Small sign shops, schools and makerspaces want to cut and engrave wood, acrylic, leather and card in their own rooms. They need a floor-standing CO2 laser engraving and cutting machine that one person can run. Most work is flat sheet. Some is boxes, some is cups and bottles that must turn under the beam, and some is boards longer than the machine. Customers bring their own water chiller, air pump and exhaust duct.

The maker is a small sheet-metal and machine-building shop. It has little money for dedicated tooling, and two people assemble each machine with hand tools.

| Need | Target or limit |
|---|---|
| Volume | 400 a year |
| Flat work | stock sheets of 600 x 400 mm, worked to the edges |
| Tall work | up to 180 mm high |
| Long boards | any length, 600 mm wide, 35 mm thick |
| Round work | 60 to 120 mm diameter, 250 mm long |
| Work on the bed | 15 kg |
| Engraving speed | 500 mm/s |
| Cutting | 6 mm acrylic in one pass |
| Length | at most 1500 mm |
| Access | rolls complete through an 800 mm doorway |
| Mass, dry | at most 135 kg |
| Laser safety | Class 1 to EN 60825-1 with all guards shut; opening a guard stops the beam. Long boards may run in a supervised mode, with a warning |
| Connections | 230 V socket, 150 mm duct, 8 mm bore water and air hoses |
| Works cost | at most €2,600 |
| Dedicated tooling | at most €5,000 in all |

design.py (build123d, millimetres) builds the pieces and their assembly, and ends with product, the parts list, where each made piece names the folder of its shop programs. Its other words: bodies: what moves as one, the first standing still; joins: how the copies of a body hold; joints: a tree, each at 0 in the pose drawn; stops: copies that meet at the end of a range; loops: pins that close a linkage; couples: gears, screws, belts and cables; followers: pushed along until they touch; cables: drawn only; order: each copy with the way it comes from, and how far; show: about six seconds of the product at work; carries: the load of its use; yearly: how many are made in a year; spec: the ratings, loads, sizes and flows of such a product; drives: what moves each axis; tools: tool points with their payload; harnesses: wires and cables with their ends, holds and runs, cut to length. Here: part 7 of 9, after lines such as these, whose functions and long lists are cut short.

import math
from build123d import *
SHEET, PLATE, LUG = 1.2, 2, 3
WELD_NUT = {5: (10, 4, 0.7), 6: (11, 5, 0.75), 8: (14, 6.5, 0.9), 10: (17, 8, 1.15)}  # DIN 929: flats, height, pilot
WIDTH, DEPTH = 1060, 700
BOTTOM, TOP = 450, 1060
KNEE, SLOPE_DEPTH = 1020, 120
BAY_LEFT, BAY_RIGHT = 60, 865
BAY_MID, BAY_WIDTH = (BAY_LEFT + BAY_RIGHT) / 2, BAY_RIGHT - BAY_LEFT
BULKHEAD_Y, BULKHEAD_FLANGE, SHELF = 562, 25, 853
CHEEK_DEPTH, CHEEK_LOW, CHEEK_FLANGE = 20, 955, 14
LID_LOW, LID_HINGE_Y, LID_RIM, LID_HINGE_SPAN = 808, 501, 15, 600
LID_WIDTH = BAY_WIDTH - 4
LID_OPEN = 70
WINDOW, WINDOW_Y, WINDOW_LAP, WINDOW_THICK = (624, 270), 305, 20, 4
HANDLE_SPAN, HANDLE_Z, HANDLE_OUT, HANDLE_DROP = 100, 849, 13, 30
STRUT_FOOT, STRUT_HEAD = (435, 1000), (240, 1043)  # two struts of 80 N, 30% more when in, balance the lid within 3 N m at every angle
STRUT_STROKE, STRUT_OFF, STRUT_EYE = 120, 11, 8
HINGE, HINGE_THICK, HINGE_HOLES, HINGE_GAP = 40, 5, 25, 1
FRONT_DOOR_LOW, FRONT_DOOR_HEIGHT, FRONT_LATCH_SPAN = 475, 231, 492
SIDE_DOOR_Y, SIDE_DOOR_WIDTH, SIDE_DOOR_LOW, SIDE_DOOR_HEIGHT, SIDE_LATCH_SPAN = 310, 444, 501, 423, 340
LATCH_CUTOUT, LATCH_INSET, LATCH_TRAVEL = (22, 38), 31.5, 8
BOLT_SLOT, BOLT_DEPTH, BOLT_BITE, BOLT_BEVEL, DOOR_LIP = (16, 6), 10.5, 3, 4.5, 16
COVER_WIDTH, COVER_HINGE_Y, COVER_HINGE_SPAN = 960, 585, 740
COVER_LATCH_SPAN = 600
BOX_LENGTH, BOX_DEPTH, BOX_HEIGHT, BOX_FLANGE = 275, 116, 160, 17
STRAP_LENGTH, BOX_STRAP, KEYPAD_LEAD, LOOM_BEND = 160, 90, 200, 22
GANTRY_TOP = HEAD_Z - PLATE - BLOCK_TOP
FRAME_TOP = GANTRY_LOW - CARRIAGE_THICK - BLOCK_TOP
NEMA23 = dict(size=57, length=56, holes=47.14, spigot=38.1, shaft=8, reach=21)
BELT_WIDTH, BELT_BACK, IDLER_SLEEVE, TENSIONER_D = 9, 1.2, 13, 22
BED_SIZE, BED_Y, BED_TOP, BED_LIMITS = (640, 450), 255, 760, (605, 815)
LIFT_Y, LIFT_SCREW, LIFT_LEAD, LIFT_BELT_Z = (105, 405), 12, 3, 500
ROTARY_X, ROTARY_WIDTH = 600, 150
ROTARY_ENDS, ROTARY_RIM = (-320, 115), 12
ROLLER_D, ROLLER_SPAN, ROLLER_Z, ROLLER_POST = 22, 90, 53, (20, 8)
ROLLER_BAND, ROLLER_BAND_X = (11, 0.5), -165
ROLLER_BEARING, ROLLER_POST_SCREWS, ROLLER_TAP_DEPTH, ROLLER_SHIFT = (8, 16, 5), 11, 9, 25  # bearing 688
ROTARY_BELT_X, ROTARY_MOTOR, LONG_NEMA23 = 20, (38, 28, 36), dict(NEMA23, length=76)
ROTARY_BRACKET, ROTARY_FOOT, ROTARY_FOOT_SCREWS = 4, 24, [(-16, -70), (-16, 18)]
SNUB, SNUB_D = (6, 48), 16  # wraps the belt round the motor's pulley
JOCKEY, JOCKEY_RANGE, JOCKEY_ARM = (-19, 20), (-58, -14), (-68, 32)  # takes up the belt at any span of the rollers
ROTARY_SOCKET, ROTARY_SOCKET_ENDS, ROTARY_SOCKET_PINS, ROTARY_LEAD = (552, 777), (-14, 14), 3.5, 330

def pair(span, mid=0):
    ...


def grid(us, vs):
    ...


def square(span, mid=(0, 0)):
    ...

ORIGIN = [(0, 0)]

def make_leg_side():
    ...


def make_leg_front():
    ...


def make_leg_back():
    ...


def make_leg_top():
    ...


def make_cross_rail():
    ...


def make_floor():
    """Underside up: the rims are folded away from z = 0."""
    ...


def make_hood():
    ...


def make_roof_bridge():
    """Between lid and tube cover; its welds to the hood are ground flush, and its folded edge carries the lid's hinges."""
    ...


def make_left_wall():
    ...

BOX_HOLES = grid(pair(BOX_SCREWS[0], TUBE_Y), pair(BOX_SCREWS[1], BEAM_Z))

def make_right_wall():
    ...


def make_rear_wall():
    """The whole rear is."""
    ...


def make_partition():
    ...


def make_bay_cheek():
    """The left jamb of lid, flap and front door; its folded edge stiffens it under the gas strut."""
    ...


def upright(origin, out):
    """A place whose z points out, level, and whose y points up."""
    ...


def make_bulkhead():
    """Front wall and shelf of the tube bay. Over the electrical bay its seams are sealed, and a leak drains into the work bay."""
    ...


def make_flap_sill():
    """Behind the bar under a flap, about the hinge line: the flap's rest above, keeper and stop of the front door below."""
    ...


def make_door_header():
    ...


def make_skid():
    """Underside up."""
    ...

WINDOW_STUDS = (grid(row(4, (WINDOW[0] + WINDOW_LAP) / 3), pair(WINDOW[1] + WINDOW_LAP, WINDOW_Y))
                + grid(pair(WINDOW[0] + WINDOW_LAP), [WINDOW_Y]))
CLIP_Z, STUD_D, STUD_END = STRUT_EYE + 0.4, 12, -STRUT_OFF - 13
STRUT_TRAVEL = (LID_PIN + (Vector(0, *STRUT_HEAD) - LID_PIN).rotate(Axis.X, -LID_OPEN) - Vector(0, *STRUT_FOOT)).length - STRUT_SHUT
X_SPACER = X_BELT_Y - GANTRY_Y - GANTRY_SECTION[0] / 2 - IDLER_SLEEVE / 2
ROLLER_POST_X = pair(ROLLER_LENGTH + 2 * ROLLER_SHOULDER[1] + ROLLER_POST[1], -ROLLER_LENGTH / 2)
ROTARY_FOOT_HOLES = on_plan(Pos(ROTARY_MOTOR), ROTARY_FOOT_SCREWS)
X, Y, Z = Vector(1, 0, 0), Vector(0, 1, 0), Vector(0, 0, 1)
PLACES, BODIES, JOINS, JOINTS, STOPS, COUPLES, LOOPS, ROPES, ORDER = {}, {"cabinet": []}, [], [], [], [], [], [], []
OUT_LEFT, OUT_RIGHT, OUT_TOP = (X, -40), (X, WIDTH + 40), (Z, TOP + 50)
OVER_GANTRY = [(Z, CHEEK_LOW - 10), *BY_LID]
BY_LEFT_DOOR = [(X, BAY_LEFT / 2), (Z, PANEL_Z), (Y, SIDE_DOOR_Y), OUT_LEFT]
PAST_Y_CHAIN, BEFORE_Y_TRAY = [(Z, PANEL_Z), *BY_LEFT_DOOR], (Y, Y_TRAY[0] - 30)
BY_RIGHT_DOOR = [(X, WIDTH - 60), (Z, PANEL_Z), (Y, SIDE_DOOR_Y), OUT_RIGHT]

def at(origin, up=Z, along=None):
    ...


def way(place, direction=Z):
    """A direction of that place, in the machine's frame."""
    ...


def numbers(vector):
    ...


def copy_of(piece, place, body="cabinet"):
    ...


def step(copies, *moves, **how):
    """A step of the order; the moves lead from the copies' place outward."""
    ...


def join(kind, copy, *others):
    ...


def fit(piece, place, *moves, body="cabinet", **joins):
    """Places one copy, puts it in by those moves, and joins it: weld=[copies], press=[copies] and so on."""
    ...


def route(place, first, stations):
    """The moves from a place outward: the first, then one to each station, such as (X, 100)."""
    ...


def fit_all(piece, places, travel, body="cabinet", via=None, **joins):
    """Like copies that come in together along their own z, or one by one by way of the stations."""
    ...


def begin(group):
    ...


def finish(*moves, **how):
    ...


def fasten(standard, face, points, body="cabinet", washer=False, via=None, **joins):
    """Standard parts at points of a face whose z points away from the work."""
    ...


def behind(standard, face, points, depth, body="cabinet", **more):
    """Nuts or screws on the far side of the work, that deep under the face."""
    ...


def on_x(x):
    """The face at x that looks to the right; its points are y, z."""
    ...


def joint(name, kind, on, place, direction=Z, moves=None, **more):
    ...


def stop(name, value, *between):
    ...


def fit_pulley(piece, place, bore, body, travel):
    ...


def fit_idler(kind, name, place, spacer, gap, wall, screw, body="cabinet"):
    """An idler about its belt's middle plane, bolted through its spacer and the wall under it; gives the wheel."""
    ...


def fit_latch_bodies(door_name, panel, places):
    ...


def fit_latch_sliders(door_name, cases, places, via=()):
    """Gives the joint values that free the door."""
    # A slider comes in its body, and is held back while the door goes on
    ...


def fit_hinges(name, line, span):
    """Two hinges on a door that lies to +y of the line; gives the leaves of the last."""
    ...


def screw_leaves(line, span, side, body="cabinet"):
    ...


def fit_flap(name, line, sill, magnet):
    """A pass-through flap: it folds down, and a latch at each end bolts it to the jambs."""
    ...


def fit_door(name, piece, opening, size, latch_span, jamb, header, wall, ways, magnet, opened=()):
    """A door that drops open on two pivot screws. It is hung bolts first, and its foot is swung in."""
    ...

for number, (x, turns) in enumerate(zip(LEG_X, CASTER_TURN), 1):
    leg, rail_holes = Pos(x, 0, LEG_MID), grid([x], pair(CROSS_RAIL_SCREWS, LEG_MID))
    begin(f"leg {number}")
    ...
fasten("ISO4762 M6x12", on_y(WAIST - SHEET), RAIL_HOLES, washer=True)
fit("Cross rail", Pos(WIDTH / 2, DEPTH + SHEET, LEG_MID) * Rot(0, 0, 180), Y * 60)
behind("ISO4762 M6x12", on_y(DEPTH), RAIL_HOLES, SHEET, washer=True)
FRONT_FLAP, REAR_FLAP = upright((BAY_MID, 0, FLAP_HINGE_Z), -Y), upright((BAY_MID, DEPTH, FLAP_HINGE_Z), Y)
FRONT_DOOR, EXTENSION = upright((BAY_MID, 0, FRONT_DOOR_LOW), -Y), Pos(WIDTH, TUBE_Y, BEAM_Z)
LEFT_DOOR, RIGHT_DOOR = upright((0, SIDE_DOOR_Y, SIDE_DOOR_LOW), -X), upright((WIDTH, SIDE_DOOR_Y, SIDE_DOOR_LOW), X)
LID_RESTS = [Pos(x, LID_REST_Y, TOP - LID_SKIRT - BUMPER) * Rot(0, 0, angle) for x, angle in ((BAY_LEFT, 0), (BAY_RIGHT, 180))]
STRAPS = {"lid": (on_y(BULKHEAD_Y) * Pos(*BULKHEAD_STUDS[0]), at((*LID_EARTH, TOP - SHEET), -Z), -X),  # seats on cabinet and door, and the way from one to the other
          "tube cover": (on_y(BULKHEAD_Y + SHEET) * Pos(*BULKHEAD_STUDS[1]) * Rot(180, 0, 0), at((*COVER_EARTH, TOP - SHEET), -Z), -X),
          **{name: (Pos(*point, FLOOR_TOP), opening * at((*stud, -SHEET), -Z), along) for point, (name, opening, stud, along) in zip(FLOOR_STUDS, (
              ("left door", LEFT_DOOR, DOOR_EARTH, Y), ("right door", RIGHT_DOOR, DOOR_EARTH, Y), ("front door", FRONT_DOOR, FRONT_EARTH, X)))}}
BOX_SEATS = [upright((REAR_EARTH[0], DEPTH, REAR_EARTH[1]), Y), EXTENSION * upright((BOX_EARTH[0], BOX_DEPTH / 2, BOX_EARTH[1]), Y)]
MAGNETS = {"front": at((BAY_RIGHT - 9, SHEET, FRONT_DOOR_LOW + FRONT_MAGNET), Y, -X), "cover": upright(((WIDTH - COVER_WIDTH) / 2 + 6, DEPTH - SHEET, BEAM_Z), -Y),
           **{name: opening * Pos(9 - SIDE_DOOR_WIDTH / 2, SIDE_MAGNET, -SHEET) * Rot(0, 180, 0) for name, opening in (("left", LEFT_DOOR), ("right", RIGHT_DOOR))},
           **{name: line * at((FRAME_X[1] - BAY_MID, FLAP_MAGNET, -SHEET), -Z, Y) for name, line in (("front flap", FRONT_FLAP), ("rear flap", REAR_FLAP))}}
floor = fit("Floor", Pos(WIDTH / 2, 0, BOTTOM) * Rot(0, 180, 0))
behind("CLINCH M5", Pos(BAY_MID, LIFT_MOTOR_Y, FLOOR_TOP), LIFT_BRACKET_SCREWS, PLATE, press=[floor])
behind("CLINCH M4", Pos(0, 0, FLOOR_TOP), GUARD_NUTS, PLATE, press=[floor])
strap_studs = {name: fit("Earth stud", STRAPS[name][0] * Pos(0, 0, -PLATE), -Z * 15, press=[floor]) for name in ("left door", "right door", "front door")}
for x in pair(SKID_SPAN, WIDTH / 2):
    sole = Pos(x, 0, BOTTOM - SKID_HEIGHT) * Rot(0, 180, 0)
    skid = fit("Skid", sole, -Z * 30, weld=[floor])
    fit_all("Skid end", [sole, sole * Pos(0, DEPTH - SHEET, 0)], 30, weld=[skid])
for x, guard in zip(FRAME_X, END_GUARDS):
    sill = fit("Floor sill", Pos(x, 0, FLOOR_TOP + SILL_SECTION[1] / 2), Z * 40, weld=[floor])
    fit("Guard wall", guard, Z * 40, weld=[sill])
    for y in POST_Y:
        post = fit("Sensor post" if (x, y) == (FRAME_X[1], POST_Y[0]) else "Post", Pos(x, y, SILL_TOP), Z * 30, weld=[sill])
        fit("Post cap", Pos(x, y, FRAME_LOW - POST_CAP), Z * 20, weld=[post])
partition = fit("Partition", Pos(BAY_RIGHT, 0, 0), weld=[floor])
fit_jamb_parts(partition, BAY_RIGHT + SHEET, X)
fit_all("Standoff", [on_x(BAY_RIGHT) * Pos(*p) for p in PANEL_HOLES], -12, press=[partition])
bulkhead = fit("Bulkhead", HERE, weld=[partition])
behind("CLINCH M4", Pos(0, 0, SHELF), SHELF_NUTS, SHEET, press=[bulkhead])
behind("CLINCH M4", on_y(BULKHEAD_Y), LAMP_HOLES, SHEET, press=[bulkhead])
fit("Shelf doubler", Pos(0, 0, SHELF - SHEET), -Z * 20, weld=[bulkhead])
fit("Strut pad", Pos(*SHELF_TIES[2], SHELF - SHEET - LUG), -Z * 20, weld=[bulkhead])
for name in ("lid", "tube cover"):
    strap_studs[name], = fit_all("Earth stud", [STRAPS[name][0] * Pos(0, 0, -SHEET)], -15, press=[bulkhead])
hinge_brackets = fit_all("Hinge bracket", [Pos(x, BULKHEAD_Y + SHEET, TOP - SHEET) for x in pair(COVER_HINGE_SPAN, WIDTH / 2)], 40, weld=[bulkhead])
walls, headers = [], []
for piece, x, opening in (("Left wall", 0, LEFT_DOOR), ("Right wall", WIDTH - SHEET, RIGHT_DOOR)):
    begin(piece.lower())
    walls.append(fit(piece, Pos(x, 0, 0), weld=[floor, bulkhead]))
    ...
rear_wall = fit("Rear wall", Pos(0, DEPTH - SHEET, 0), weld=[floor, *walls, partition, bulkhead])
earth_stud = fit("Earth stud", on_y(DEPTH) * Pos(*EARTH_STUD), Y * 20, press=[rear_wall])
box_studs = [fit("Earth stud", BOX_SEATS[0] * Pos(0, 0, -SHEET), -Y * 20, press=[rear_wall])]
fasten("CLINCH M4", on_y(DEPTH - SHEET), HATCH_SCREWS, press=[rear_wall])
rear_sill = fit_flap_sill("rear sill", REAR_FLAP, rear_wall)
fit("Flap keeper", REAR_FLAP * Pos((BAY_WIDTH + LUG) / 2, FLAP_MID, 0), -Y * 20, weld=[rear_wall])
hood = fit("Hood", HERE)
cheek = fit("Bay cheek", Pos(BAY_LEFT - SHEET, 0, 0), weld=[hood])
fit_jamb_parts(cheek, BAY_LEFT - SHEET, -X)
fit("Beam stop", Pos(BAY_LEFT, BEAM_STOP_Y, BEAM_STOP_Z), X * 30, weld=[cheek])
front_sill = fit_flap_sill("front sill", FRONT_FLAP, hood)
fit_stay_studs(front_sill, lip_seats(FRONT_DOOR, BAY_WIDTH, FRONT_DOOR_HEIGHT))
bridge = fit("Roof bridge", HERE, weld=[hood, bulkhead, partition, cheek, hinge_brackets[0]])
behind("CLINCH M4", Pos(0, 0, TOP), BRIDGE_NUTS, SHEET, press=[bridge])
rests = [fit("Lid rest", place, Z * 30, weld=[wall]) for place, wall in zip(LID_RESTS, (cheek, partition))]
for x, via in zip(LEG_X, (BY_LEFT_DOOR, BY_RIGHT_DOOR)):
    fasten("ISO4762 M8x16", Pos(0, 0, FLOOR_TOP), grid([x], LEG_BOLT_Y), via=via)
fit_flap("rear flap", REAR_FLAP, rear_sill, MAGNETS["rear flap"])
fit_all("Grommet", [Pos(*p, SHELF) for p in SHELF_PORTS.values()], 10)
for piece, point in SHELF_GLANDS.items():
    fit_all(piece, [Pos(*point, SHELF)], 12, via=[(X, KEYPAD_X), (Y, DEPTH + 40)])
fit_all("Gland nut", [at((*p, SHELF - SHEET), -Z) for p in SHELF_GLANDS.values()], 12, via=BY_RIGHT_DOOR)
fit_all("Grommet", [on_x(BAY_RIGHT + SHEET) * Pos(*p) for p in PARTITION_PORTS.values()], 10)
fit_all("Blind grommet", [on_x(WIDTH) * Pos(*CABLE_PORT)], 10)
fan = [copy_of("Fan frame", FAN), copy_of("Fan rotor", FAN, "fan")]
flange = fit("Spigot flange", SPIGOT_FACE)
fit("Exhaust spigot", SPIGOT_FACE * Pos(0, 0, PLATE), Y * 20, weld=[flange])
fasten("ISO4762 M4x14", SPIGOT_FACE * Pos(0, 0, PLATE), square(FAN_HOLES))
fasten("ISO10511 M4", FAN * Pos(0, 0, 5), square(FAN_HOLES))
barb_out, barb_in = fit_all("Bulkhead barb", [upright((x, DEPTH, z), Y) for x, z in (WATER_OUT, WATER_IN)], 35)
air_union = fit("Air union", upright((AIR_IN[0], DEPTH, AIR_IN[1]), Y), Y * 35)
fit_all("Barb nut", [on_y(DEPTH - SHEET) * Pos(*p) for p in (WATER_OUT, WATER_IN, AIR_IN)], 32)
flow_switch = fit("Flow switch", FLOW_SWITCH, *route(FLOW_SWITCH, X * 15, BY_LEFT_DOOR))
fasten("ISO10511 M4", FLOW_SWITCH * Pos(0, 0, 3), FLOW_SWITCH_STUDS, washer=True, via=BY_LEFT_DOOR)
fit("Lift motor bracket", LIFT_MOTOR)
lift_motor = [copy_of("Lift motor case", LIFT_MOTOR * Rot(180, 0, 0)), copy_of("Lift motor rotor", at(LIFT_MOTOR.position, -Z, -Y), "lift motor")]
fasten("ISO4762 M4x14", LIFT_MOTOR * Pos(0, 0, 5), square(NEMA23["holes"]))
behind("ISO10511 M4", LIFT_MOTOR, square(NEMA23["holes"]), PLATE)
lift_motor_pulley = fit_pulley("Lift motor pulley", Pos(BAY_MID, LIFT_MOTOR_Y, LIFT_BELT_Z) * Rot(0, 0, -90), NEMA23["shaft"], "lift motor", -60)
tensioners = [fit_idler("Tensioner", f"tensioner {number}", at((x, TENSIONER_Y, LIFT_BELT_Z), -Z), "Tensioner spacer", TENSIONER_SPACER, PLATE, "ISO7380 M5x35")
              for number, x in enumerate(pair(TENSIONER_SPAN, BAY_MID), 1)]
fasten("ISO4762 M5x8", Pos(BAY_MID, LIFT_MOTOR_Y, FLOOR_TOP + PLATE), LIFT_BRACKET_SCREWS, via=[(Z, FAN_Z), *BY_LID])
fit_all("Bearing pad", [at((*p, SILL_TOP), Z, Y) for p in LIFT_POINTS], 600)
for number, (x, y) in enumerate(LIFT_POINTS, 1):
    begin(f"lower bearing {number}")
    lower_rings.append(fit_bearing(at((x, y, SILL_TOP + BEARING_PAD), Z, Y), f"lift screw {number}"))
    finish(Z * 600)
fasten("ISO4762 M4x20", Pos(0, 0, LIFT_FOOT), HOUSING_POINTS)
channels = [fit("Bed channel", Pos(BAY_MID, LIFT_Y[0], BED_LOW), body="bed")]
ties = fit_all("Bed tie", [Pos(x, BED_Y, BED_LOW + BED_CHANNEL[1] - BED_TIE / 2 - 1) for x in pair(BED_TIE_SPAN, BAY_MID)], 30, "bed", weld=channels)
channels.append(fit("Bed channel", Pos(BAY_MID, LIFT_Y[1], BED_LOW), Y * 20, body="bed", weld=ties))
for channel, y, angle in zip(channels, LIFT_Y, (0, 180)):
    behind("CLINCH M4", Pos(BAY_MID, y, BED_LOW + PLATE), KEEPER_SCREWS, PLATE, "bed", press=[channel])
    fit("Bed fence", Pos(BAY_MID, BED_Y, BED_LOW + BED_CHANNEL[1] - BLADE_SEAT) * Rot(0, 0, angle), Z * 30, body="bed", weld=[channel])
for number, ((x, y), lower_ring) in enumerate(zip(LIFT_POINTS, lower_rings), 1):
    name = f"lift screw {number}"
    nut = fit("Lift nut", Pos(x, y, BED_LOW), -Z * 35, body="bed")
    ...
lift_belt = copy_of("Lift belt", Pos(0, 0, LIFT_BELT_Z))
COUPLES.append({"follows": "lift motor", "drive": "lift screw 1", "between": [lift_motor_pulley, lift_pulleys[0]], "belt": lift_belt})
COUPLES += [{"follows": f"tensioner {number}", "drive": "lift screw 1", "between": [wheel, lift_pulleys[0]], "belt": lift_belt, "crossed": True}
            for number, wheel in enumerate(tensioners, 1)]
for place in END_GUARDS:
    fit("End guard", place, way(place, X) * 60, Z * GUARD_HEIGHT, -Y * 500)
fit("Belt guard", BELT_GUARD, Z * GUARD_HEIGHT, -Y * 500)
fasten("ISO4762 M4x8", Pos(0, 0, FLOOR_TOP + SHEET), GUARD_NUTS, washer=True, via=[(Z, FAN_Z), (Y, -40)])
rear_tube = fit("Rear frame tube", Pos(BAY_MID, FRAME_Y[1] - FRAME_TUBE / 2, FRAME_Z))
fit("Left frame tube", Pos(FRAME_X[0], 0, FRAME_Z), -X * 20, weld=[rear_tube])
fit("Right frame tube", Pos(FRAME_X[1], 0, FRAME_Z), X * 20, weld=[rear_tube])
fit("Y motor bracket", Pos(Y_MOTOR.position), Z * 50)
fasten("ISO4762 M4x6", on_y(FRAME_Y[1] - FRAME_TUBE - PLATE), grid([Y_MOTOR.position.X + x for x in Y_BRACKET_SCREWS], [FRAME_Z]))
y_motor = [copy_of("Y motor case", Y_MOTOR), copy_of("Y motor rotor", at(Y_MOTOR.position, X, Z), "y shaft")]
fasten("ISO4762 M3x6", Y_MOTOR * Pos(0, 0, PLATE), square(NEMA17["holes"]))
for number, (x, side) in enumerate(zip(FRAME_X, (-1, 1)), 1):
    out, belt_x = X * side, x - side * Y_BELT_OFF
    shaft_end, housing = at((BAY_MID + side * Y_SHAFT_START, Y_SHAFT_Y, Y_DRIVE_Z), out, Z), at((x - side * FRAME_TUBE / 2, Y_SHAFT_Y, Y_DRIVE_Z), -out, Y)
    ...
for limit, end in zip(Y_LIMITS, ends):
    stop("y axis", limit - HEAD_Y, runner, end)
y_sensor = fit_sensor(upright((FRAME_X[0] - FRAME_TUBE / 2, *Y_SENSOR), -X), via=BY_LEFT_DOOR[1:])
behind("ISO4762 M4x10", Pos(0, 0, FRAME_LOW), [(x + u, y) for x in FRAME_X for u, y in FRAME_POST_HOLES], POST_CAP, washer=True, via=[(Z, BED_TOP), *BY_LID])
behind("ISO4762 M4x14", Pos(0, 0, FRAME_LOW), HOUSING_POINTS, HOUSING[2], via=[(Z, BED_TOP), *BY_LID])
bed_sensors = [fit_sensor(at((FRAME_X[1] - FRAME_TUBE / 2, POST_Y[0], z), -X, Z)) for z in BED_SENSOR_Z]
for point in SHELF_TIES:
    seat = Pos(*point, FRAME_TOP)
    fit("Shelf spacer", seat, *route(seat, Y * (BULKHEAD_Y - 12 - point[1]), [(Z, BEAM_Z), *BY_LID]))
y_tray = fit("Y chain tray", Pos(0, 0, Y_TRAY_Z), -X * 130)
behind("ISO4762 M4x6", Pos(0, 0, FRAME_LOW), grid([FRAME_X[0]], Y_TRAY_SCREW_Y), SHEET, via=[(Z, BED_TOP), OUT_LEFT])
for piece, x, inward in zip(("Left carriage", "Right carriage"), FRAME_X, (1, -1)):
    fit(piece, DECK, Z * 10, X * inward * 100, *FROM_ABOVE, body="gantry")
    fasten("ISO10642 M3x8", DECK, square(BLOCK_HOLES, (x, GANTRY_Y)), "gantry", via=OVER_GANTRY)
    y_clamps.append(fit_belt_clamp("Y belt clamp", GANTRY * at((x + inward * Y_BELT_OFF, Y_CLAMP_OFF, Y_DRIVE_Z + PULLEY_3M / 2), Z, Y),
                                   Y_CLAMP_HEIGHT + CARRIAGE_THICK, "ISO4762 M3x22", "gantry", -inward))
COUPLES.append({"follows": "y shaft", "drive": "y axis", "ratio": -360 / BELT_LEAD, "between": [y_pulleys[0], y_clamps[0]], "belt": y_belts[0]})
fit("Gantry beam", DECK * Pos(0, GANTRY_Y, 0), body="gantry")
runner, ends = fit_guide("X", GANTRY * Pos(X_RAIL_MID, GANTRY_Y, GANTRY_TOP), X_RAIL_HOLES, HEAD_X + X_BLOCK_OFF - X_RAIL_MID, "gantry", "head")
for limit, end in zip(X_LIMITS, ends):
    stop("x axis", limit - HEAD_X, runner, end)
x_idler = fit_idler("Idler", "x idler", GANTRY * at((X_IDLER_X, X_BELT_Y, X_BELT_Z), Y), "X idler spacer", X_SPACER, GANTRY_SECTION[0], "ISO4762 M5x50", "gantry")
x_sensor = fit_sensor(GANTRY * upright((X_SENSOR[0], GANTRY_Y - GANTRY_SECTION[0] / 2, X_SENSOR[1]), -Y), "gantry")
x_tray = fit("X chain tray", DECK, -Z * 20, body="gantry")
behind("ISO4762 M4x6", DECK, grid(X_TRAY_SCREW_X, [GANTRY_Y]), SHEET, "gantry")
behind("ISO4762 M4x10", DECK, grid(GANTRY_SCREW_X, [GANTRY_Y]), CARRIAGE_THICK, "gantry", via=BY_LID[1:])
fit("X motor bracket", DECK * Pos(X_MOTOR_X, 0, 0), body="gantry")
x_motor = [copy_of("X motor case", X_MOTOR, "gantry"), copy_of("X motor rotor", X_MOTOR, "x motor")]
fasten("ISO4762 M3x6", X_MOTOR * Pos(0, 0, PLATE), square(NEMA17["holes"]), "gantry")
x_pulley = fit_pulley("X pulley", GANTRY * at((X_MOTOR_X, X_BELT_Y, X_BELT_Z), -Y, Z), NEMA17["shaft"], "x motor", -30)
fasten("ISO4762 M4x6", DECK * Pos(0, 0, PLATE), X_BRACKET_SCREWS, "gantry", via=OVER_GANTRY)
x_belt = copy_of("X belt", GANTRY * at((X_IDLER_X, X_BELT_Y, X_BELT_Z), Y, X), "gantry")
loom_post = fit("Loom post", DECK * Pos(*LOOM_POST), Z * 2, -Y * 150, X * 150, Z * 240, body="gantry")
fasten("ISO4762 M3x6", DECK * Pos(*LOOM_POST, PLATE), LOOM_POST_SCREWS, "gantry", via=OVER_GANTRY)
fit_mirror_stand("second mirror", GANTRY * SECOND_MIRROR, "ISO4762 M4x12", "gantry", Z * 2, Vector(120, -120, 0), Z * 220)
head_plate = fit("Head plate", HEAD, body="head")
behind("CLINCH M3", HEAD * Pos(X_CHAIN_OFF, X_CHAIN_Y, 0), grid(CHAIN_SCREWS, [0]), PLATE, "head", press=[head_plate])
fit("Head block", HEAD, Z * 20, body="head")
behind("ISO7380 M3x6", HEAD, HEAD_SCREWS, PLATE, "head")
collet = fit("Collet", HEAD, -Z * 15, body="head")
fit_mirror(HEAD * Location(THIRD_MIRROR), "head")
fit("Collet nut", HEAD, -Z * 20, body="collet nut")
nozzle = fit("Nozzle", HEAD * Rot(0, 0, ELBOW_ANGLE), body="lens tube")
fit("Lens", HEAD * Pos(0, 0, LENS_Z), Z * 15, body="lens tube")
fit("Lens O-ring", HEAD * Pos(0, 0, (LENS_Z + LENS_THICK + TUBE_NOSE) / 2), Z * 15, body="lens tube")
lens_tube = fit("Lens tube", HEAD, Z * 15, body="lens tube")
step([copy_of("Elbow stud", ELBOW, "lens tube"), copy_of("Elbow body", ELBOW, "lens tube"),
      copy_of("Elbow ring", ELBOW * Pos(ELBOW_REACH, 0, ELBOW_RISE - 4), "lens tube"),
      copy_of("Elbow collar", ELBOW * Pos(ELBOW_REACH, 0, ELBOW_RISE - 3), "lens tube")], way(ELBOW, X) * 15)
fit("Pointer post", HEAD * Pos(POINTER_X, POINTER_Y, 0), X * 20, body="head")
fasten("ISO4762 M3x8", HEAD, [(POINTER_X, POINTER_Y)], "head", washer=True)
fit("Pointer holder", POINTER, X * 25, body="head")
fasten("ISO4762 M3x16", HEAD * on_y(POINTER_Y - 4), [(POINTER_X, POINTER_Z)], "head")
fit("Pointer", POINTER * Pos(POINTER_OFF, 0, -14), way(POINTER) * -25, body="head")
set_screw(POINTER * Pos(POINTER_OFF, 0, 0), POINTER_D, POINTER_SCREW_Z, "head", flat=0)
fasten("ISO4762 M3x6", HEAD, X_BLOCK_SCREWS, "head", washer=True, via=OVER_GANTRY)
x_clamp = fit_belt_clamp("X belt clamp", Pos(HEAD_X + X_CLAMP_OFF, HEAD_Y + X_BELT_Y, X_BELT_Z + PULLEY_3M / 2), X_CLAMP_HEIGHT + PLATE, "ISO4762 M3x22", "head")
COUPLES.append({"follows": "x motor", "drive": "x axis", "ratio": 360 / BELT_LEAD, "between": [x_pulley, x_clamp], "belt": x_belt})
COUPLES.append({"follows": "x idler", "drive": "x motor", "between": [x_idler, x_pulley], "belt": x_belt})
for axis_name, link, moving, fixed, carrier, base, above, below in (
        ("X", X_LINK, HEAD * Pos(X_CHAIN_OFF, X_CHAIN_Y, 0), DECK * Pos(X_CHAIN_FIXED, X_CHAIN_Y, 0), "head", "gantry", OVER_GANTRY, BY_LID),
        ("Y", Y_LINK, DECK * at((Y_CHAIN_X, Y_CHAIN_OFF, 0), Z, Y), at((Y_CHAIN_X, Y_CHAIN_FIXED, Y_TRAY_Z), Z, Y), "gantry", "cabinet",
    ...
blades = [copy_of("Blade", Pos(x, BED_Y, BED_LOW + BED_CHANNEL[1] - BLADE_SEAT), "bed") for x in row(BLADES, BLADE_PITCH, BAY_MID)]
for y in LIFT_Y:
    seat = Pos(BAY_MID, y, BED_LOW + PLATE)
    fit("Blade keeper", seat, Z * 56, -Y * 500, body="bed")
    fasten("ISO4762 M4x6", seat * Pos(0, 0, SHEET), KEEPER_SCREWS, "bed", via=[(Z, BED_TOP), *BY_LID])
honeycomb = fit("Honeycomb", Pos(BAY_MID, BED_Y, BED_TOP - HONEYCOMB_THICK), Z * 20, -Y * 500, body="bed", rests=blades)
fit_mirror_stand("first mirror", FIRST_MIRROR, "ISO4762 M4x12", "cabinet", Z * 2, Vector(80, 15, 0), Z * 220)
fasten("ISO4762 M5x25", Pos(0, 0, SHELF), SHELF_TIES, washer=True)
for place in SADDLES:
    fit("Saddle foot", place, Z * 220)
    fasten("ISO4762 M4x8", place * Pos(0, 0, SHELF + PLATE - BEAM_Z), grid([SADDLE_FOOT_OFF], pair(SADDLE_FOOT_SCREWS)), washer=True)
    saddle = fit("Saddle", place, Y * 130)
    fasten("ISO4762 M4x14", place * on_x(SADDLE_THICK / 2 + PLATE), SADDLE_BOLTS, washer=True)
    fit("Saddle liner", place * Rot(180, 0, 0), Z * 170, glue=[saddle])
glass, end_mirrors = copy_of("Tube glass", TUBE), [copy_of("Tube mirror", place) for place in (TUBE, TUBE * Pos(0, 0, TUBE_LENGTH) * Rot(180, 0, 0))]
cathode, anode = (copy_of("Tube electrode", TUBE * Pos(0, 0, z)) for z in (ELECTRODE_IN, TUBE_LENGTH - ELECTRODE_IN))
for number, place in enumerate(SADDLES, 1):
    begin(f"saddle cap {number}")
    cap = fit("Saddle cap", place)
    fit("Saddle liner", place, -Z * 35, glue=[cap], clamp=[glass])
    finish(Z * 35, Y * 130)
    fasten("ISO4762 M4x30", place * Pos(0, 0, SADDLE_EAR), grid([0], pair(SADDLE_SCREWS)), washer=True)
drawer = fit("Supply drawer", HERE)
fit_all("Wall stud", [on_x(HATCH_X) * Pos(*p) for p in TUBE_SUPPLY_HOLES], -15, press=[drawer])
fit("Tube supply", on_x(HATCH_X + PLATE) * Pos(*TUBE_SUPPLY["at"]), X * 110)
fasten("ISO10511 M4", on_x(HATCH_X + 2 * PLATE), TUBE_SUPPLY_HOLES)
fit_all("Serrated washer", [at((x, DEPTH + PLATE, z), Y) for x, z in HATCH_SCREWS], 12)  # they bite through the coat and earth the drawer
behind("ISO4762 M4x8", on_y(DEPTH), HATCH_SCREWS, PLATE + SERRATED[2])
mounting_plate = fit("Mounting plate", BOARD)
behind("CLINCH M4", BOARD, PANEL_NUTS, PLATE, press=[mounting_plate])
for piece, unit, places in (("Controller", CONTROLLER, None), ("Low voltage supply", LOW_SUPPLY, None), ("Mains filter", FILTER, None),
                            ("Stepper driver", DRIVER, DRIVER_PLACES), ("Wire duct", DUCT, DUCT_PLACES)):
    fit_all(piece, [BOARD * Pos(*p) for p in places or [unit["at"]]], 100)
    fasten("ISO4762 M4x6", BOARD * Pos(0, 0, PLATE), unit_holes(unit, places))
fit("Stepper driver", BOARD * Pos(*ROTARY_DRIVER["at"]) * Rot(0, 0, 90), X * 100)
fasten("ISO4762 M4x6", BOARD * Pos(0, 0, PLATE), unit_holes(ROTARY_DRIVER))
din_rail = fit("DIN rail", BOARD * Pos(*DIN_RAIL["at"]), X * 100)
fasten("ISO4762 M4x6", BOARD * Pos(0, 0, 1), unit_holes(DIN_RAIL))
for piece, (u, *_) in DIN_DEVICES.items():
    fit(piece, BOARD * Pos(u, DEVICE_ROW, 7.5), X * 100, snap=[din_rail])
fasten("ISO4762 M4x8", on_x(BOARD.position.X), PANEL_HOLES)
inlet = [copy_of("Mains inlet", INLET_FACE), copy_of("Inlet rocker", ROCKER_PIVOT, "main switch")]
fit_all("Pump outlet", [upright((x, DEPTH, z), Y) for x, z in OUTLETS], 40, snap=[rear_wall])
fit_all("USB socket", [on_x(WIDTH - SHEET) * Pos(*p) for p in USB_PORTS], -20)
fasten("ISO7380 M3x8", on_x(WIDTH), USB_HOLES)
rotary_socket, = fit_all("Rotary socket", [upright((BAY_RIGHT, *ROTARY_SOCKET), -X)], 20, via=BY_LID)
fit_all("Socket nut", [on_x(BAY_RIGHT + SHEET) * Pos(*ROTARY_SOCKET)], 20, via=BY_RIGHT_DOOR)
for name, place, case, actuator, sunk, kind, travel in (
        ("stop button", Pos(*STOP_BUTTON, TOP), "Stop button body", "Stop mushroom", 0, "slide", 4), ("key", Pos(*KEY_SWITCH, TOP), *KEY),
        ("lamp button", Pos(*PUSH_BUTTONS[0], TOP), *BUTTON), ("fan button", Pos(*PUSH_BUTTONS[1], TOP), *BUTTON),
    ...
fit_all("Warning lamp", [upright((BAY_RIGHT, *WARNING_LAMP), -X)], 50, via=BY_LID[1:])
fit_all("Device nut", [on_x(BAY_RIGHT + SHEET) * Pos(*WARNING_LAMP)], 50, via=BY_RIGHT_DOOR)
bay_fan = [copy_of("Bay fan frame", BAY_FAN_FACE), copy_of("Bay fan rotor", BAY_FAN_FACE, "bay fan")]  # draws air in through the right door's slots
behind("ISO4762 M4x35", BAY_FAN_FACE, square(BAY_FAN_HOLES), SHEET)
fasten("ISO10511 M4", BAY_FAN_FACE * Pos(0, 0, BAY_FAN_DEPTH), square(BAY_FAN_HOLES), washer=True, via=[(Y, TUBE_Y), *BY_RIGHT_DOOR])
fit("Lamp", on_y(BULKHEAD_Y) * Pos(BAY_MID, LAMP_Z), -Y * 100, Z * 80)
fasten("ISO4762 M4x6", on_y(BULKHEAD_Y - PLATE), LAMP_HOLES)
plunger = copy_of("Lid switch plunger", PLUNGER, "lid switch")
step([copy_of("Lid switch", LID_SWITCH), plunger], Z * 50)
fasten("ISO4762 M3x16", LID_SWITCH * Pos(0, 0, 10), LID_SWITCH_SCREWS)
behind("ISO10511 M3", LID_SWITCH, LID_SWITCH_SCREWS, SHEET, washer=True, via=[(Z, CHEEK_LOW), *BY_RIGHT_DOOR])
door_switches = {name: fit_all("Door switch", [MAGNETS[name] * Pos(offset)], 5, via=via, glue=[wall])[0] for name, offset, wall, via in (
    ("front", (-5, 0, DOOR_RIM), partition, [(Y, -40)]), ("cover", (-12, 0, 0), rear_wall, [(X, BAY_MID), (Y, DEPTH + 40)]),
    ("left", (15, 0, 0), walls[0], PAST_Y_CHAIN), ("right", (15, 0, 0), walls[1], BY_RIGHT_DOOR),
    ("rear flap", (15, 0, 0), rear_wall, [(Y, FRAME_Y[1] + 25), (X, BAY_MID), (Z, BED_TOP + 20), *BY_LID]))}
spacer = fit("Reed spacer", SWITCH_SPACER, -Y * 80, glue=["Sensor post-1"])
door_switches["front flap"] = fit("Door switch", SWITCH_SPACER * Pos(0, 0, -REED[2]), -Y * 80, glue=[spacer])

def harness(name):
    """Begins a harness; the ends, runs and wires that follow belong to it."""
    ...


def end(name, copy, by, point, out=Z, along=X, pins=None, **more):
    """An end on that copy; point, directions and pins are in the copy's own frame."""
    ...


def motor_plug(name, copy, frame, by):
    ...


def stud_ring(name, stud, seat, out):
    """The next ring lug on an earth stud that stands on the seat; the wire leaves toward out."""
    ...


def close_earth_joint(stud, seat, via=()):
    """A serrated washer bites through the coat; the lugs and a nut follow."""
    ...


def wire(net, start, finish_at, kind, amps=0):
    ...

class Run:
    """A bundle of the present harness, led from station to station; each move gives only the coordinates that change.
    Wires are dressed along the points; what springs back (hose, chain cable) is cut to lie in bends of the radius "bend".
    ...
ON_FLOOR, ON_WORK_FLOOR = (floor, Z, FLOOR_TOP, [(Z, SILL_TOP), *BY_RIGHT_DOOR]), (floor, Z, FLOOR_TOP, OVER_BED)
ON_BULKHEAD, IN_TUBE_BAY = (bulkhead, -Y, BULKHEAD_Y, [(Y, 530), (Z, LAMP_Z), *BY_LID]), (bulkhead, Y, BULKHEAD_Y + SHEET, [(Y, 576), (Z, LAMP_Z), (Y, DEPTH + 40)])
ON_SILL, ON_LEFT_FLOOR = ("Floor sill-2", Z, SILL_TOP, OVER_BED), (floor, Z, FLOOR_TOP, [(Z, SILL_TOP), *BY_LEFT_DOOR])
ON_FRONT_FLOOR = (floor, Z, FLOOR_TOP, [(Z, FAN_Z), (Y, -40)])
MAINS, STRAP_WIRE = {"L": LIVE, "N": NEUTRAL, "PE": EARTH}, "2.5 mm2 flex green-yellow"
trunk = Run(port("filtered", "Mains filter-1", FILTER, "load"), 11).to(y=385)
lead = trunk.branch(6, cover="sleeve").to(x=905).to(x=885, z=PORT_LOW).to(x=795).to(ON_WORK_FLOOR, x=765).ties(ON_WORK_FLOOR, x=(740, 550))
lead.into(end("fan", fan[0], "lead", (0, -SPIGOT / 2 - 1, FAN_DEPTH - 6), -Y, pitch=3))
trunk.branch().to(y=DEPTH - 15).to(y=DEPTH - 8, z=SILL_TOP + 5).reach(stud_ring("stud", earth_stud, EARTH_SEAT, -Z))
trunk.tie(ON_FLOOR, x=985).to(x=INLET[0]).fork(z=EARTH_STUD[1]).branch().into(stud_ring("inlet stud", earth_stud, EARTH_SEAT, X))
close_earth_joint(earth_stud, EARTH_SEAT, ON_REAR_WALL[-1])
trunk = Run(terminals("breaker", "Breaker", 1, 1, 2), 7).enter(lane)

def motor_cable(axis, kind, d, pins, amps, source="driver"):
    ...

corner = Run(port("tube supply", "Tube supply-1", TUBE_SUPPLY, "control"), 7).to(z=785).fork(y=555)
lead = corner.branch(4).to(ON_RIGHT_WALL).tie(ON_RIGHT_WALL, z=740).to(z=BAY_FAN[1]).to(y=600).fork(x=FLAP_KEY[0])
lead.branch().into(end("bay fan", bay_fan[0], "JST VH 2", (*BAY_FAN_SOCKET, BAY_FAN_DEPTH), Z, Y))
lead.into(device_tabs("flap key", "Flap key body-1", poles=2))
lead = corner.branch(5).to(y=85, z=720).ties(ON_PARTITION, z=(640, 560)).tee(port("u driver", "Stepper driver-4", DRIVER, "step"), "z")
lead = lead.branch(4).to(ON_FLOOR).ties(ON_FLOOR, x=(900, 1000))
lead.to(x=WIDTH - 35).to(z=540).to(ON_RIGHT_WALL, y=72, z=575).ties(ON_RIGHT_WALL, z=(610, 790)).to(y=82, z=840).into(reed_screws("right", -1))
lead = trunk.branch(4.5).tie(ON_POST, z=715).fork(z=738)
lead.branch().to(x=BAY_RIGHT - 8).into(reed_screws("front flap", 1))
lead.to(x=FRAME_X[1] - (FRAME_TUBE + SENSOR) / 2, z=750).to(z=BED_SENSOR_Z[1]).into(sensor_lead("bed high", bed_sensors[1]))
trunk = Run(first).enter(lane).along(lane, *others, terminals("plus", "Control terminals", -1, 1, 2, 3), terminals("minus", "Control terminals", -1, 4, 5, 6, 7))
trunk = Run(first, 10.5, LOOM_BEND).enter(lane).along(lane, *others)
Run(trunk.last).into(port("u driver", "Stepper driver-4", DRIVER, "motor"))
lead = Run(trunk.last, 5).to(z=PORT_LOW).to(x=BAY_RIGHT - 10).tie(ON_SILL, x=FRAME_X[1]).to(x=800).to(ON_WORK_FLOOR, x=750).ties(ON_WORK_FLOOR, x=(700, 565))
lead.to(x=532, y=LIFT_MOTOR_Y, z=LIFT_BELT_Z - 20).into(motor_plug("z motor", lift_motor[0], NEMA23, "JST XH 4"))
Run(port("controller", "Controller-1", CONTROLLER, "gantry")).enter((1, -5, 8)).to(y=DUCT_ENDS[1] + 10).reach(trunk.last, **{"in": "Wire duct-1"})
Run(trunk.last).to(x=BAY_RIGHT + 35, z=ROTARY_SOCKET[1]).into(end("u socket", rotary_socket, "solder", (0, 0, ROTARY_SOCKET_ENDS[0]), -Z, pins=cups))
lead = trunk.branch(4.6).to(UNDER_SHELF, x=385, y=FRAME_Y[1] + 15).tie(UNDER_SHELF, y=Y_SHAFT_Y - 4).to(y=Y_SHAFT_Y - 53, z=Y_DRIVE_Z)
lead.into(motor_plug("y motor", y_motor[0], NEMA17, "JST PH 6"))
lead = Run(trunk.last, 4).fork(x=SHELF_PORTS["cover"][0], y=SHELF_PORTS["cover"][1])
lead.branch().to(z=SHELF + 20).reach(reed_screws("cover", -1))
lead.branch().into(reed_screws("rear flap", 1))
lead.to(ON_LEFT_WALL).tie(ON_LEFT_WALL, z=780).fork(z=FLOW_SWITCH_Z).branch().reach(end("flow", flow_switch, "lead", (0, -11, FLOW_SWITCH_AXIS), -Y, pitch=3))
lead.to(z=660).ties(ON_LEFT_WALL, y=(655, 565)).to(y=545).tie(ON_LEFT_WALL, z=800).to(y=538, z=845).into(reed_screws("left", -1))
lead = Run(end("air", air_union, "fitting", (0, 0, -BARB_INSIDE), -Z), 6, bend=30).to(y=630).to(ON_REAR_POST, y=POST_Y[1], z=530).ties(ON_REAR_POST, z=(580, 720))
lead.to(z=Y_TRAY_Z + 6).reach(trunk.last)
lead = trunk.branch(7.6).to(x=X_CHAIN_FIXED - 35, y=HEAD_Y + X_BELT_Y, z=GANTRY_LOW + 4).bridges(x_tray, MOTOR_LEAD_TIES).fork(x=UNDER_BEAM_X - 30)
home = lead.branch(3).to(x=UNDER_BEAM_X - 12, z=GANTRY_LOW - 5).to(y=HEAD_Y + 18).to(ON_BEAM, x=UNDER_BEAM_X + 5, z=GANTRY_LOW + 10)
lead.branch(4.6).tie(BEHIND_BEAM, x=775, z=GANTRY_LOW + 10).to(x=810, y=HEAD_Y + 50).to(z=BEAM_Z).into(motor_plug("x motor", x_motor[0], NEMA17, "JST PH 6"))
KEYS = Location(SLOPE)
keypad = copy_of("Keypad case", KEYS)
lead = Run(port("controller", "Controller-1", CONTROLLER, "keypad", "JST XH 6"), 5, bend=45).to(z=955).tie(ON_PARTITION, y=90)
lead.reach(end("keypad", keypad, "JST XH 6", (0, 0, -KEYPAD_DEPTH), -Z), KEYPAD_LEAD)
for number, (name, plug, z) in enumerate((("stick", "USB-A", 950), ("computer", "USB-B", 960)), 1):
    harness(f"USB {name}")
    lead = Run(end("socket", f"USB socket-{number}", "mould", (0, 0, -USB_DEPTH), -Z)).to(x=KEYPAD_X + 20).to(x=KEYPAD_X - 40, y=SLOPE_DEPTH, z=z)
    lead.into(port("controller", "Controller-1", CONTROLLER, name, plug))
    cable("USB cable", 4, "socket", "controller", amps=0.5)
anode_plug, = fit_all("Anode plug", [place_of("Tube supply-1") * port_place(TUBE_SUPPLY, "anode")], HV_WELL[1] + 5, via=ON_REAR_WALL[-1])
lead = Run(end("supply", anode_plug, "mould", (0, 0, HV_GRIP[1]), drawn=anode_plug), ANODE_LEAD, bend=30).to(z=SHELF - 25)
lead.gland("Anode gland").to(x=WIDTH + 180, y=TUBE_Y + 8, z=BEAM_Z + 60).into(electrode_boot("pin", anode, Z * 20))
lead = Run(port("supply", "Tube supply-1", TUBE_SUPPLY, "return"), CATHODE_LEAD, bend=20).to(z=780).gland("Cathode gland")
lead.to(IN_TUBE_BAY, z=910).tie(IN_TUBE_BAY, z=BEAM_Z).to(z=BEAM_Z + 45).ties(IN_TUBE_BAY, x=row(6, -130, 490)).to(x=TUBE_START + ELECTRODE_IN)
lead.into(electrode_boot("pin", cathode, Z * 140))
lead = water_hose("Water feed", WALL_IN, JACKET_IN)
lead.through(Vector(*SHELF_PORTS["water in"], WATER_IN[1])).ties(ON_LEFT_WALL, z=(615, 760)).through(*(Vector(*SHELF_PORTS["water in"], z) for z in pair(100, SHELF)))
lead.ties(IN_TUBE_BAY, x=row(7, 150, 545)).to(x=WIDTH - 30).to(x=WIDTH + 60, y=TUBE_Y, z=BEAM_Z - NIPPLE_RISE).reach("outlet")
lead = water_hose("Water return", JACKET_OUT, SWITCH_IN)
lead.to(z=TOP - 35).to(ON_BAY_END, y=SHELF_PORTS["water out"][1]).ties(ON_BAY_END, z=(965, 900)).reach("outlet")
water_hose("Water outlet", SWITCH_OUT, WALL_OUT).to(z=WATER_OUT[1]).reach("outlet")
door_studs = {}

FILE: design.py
for (name, (fixed, moving, along)), (*_, via) in zip(STRAPS.items(), (ON_BULKHEAD, IN_TUBE_BAY, ON_LEFT_FLOOR, ON_FLOOR, ON_FRONT_FLOOR)):
    harness(f"Earth strap, {name}")
    door_studs[name] = copy_of("Door stud", moving * Pos(0, 0, -SHEET), name)
    lead = Run(stud_ring("cabinet", strap_studs[name], fixed, along))
    if name == "lid":
        lead.to(x=(fixed.position.X + moving.position.X) / 2, y=LID_HINGE_Y, z=TOP - BULKHEAD_FLANGE - 20)  # under the folded edges of roof and lid
    lead.reach(stud_ring("door", door_studs[name], moving, -along), STRAP_LENGTH)
    wire("PE", "cabinet.1", "door.1", STRAP_WIRE)
    close_earth_joint(strap_studs[name], fixed, via)


def fit_door_stud(name, panel):
    step([door_studs[name]], way(STRAPS[name][1]) * -15)
    join("press", door_studs[name], panel)
    close_earth_joint(door_studs[name], STRAPS[name][1])

# ---- Duct covers, tube extension, front flap and door, tube cover
for number, place in enumerate(PLACES["Wire duct"], 1):
    fit("Duct cover", place, X * 200, snap=[f"Wire duct-{number}"])
begin("extension")
extension = fit("Extension body", EXTENSION)
box_back = fit("Extension back", EXTENSION, Y * 130, weld=[extension])
box_studs += fit_all("Earth stud", [BOX_SEATS[1] * Pos(0, 0, -SHEET)], -15, via=[(X, WIDTH - 40)], press=[box_back])
fit("Extension liner", EXTENSION * upright((BOX_LENGTH - SHEET, 0, 0), X), -X * 290, glue=[box_back])
finish(X * 280)
fasten("ISO4762 M4x8", on_x(WIDTH + SHEET), BOX_HOLES)
harness("Earth strap, extension")  # it goes on after the box, and comes off before it
lead = Run(stud_ring("cabinet", box_studs[0], BOX_SEATS[0], X)).to(x=WIDTH + 25, y=DEPTH + 12)
lead.reach(stud_ring("box", box_studs[1], BOX_SEATS[1], -X), BOX_STRAP)
wire("PE", "cabinet.1", "box.1", STRAP_WIRE)
for stud, seat in zip(box_studs, BOX_SEATS):
    close_earth_joint(stud, seat)
fit_flap("front flap", FRONT_FLAP, front_sill, MAGNETS["front flap"])
fit_door("front door", "Front door", FRONT_DOOR, (BAY_WIDTH, FRONT_DOOR_HEIGHT), FRONT_LATCH_SPAN, SHEET + WELD_NUT[5][1], front_sill, hood,
         (BY_LEFT_DOOR, BY_RIGHT_DOOR), MAGNETS["front"])

COVER_LINE = Pos(WIDTH / 2, COVER_HINGE_Y, TOP)
pads = fit_all("Bumper", [at((x, DEPTH - BOLT_DEPTH, SHELF), -Z) for x in pair(COVER_HINGE_SPAN, WIDTH / 2)], -10, glue=[bulkhead])
begin("tube cover")
cover = fit("Tube cover", Pos(WIDTH / 2, 0, 0), body="tube cover")
fit("Door magnet", MAGNETS["cover"], -Y * 130, body="tube cover", glue=[cover])
fit_door_stud("tube cover", cover)
latches = [at((x, DEPTH, SHELF + LATCH_INSET), Y, X) for x in pair(COVER_LATCH_SPAN, WIDTH / 2)]
freed = fit_latch_sliders("tube cover", fit_latch_bodies("tube cover", cover, latches), latches)
leaves = fit_hinges("tube cover", COVER_LINE, COVER_HINGE_SPAN)
finish(Z * 220)
screw_leaves(COVER_LINE, COVER_HINGE_SPAN, -1)
joint("tube cover", "hinge", "cabinet", COVER_LINE * Pos(COVER_HINGE_SPAN / 2, 0, HINGE_THICK), X, range=[0, 180], after=freed, holds_by="hand")
stop("tube cover", 0, cover, pads[0])
stop("tube cover", 180, *leaves)

# ---- Rotary attachment: it stands loose on the honeycomb, and is unplugged and lifted out for flat work
ROTARY = Pos(ROTARY_X, BED_Y, BED_TOP + ROTARY_RIM)
ROTARY_FACE, ROTARY_BELT = ROTARY * at(ROTARY_MOTOR, -X, Y), ROTARY * on_x(ROTARY_BELT_X)
begin("rotary")
rotary_base = fit("Rotary base", ROTARY, body="bed", rests=[honeycomb])
fit("Rotary motor bracket", ROTARY * Pos(*ROTARY_MOTOR[:2]), Z * 20, body="bed")
behind("ISO4762 M4x6", ROTARY, ROTARY_FOOT_HOLES, PLATE, "bed")
rotary_motor = [copy_of("Rotary motor case", ROTARY_FACE, "bed"), copy_of("Rotary motor rotor", ROTARY * at(ROTARY_MOTOR, -X, Z), "rotary motor")]
step(rotary_motor, X * 90)
behind("ISO4762 M4x10", ROTARY_FACE, square(NEMA23["holes"]), 5, "bed", washer=True)
pinion = fit_pulley("Rotary motor pulley", ROTARY_BELT * Pos(*ROTARY_MOTOR[1:]) * Rot(0, 0, 90), NEMA23["shaft"], "rotary motor", ROTARY_ENDS[0] - 40)
joint("rotary motor", "hinge", "bed", ROTARY_FACE)
SNUB_AXIS, JOCKEY_AXIS = (ROTARY * at((ROTARY_BELT_X, *p), -X) for p in (SNUB, JOCKEY))
jockey = fit_idler("Idler", "jockey", JOCKEY_AXIS, "X idler spacer", X_SPACER, ROTARY_BRACKET, "ISO7380 M5x35", "bed")
fit("X idler spacer", SNUB_AXIS * Pos(0, 0, -IDLER_SLEEVE / 2 - X_SPACER), -X * 30, body="bed")
snub = copy_of("Snub wheel", SNUB_AXIS, "snub")
step([copy_of("Snub sleeve", SNUB_AXIS, "bed"), snub], -X * 20)
fasten("ISO7380 M5x25", SNUB_AXIS * Pos(0, 0, IDLER_SLEEVE / 2), ORIGIN, "bed", washer=True)
joint("snub", "hinge", "bed", SNUB_AXIS)
roller_pulleys = []
for name, axis, y in zip(("front roller", "rear roller"), ("front roller", "rotary axis"), pair(ROLLER_SPAN)):
    begin(name)
    roller = fit("Roller", ROTARY * at((0, y, ROLLER_Z), X, Z), body=name)
    if name == "rear roller":
        band = copy_of("Roller band", ROTARY * at((ROLLER_BAND_X, y, ROLLER_Z), X), name)
        step([band], in_place="wound")
        join("glue", band, roller)
    for number, (x, out) in enumerate(zip(ROLLER_POST_X, (-X, X)), 1):
        mouth = ROTARY * upright((x, y, ROLLER_Z), -out) * Pos(0, 0, ROLLER_POST[1] / 2)
        seat = mouth * Pos(0, 0, -ROLLER_BEARING[2])
        begin(f"{name} post {number}")
        post = fit("Roller post", mouth, body="bed")
        outer, inner = copy_of("Post bearing outer ring", seat, "bed"), copy_of("Post bearing inner ring", seat, name)
        step([outer, inner], -out * 10)
        finish(out * 35)
        join("press", outer, post)
        join("press", roller, inner)
    roller_pulleys.append(fit_pulley("Roller pulley", ROTARY_BELT * Pos(y, ROLLER_Z) * Rot(0, 0, 90), ROLLER_BEARING[0], name, 25))
    finish(Y * y / 3, Z * 70)
    behind("ISO4762 M4x10", ROTARY, grid(ROLLER_POST_X, pair(ROLLER_POST_SCREWS, y)), PLATE, "bed", washer=y < 0)
    joint(axis, "hinge", "bed", seat, -Z, moves=name)
rotary_belt = copy_of("Rotary belt", ROTARY_BELT, "bed")
step([rotary_belt], in_place="wound")
finish(Z * 320)
COUPLES += [{"follows": name, "drive": "rotary axis", "between": [wheel, roller_pulleys[1]], "belt": rotary_belt}
            for name, wheel in (("rotary motor", pinion), ("front roller", roller_pulleys[0]), ("jockey", jockey))]
COUPLES.append({"follows": "snub", "drive": "rotary axis", "between": [snub, roller_pulleys[1]], "belt": rotary_belt, "crossed": True})
harness("Rotary lead")
lead = Run(end("u plug", rotary_socket, "M12 4", (0, 0, ROTARY_SOCKET_ENDS[1])))
lead.reach(motor_plug("u motor", rotary_motor[0], LONG_NEMA23, "lead"), ROTARY_LEAD)
motor_cable("u", "black 4x0.34 chain cable", 5, "1234", 2, "plug")

# ---- Lid and side doors
LID, LID_LINE = Pos(BAY_MID, 0, 0), Pos(BAY_MID, LID_HINGE_Y, TOP) * Rot(0, 0, 180)
HANDLE = upright((BAY_MID, 0, HANDLE_Z), -Y)
pads = [fit("Bumper", place * at((5.5, 0, 0), -Z), Z * 25, glue=[rest]) for place, rest in zip(LID_RESTS, rests)]
for side, via in ((-1, [BY_LEFT_DOOR[0], BEFORE_Y_TRAY, *BY_LEFT_DOOR]), (1, BY_RIGHT_DOOR)):
    stud = at((BAY_MID + side * (BAY_WIDTH / 2 - STRUT_OFF), *STRUT_FOOT), X * -side)
    fit("Cabinet stud", stud, way(stud) * 15)
    behind("ISO10511 M6", stud, ORIGIN, STRUT_OFF + SHEET + LUG, washer=True, via=via)
begin("lid")
lid, lid_cheeks = fit("Lid", LID, body="lid"), []
for side in (-1, 1):
    lid_cheeks.append(fit("Lid cheek", LID * Pos(side * (LID_WIDTH - PLATE) / 2, 0, 0), X * side * 20, body="lid", weld=[lid]))
    fit("Lid stud", at((BAY_MID + side * (BAY_WIDTH / 2 - STRUT_OFF), *STRUT_HEAD), X * -side), X * -side * 10, body="lid", weld=lid_cheeks[-1:])
fit_all("Window stud", [LID * at((*p, TOP), -Z) for p in WINDOW_STUDS], -15, "lid", press=[lid])
fit_door_stud("lid", lid)
fit("Window", LID * Pos(0, 0, TOP - SHEET - WINDOW_THICK), -Z * 280, body="lid")
behind("ISO10511 M4", LID * Pos(0, 0, TOP), WINDOW_STUDS, SHEET + WINDOW_THICK, "lid", washer=True)
step([*[copy_of("Handle post", HANDLE * Pos(u, 0, 0), "lid") for u in pair(HANDLE_SPAN)], copy_of("Handle bow", HANDLE * Pos(0, 0, HANDLE_OUT), "handle")], -Y * 20)
behind("ISO10511 M4", HANDLE, grid(pair(HANDLE_SPAN), [0]), SHEET, "lid")
fit_hinges("lid", LID_LINE, LID_HINGE_SPAN)
finish(Z * 280)
screw_leaves(LID_LINE, LID_HINGE_SPAN, -1)
joint("handle", "hinge", "lid", HANDLE * Pos(HANDLE_SPAN / 2, 0, HANDLE_OUT), -X, slack=True)
for name, side in (("left strut", -1), ("right strut", 1)):  # fitted at full length to the open lid
    shoulder = BAY_MID + side * (BAY_WIDTH / 2 - STRUT_OFF)
    foot, head = (Vector(shoulder - side * (STRUT_EYE / 2 + 0.2), *p) for p in (STRUT_FOOT, STRUT_HEAD))
    place = at(foot, head - foot, X)
    strut = [copy_of("Strut rod", place, f"{name} rod"), copy_of("Strut cylinder", place, name)]
    step(strut, *route(place, X * -side * 20, [(Z, CHEEK_LOW), (Y, SIDE_DOOR_Y), (Z, GANTRY_TOP), (X, BAY_LEFT - 10), (Z, FRAME_TOP), OUT_LEFT]))
    for point, body in ((STRUT_FOOT, "cabinet"), (STRUT_HEAD, "lid")):
        clip = at((shoulder - side * CLIP_Z, *point), X * -side, Z)
        fit("E-clip", clip, *route(clip, -Z * 30, [(Z, CHEEK_LOW), (Y, BED_Y), (Z, GANTRY_TOP), OUT_LEFT]), body=body)
    joint(f"{name} rod", "hinge", "cabinet", place, X)
    joint(name, "slide", f"{name} rod", place, range=[0, round(STRUT_TRAVEL, 2)])
    stop(name, 0, lid_cheeks[0], pads[0])
    stop(name, round(STRUT_TRAVEL, 2), *strut)
    LOOPS.append({"between": [name, "lid"], "at": numbers(head), "axis": [1, 0, 0]})
joint("lid", "hinge", "cabinet", LID_LINE * Pos(LID_HINGE_SPAN / 2, 0, HINGE_THICK), X, range=[0, LID_OPEN], holds_by=strut)
stop("lid", 0, lid_cheeks[0], pads[0])
stop("lid", LID_OPEN, *strut)

SIDE_DOOR = ((SIDE_DOOR_WIDTH, SIDE_DOOR_HEIGHT), SIDE_LATCH_SPAN, LUG + WELD_NUT[5][1])
# The pivot screws are turned in through the opening while the door hangs on its stays
UNDER_LID, BY_KEYPAD = [*BY_LEFT_DOOR[:2], (Y, LIFT_Y[0]), *OVER_GANTRY], [BY_RIGHT_DOOR[0], (Z, CHEEK_LOW), (Y, SLOPE_DEPTH / 2), OUT_TOP]
fit_door("left door", "Side door", LEFT_DOOR, *SIDE_DOOR, headers[0], walls[0], [UNDER_LID] * 2, MAGNETS["left"], opened=BODIES["lid"] + BODIES["handle"])
fit_door("right door", "Side door", RIGHT_DOOR, *SIDE_DOOR, headers[1], walls[1], [BY_KEYPAD] * 2, MAGNETS["right"])
step([keypad, copy_of("Keypad foil", KEYS * Pos(0, 0, 3)), copy_of("Keypad display", KEYS * Pos(0, 0, 3))], way(KEYS) * 60)
join("snap", keypad, hood)


def copies(piece, shape):
    return [place * shape for place in PLACES[piece]]


if __name__ == "__main__":
    assembly = Compound(children=[
        *copies("Leg side", make_leg_side()),  # Leg side
        *copies("Leg front", make_leg_front()),  # Leg front
        *copies("Leg back", make_leg_back()),  # Leg back
        *copies("Leg top", make_leg_top()),  # Leg top
        *copies("Cross rail", make_cross_rail()),  # Cross rail
        *copies("Floor", make_floor()),  # Floor
        *copies("Hood", make_hood()),  # Hood
        *copies("Roof bridge", make_roof_bridge()),  # Roof bridge
        *copies("Left wall", make_left_wall()),  # Left wall
        *copies("Right wall", make_right_wall()),  # Right wall
        *copies("Rear wall", make_rear_wall()),  # Rear wall
        *copies("Partition", make_partition()),  # Partition
        *copies("Bay cheek", make_bay_cheek()),  # Bay cheek
        *copies("Bulkhead", make_bulkhead()),  # Bulkhead
        *copies("Flap sill", make_flap_sill()),  # Flap sill
        *copies("Door header", make_door_header()),  # Door header
        *copies("Skid", make_skid()),  # Skid
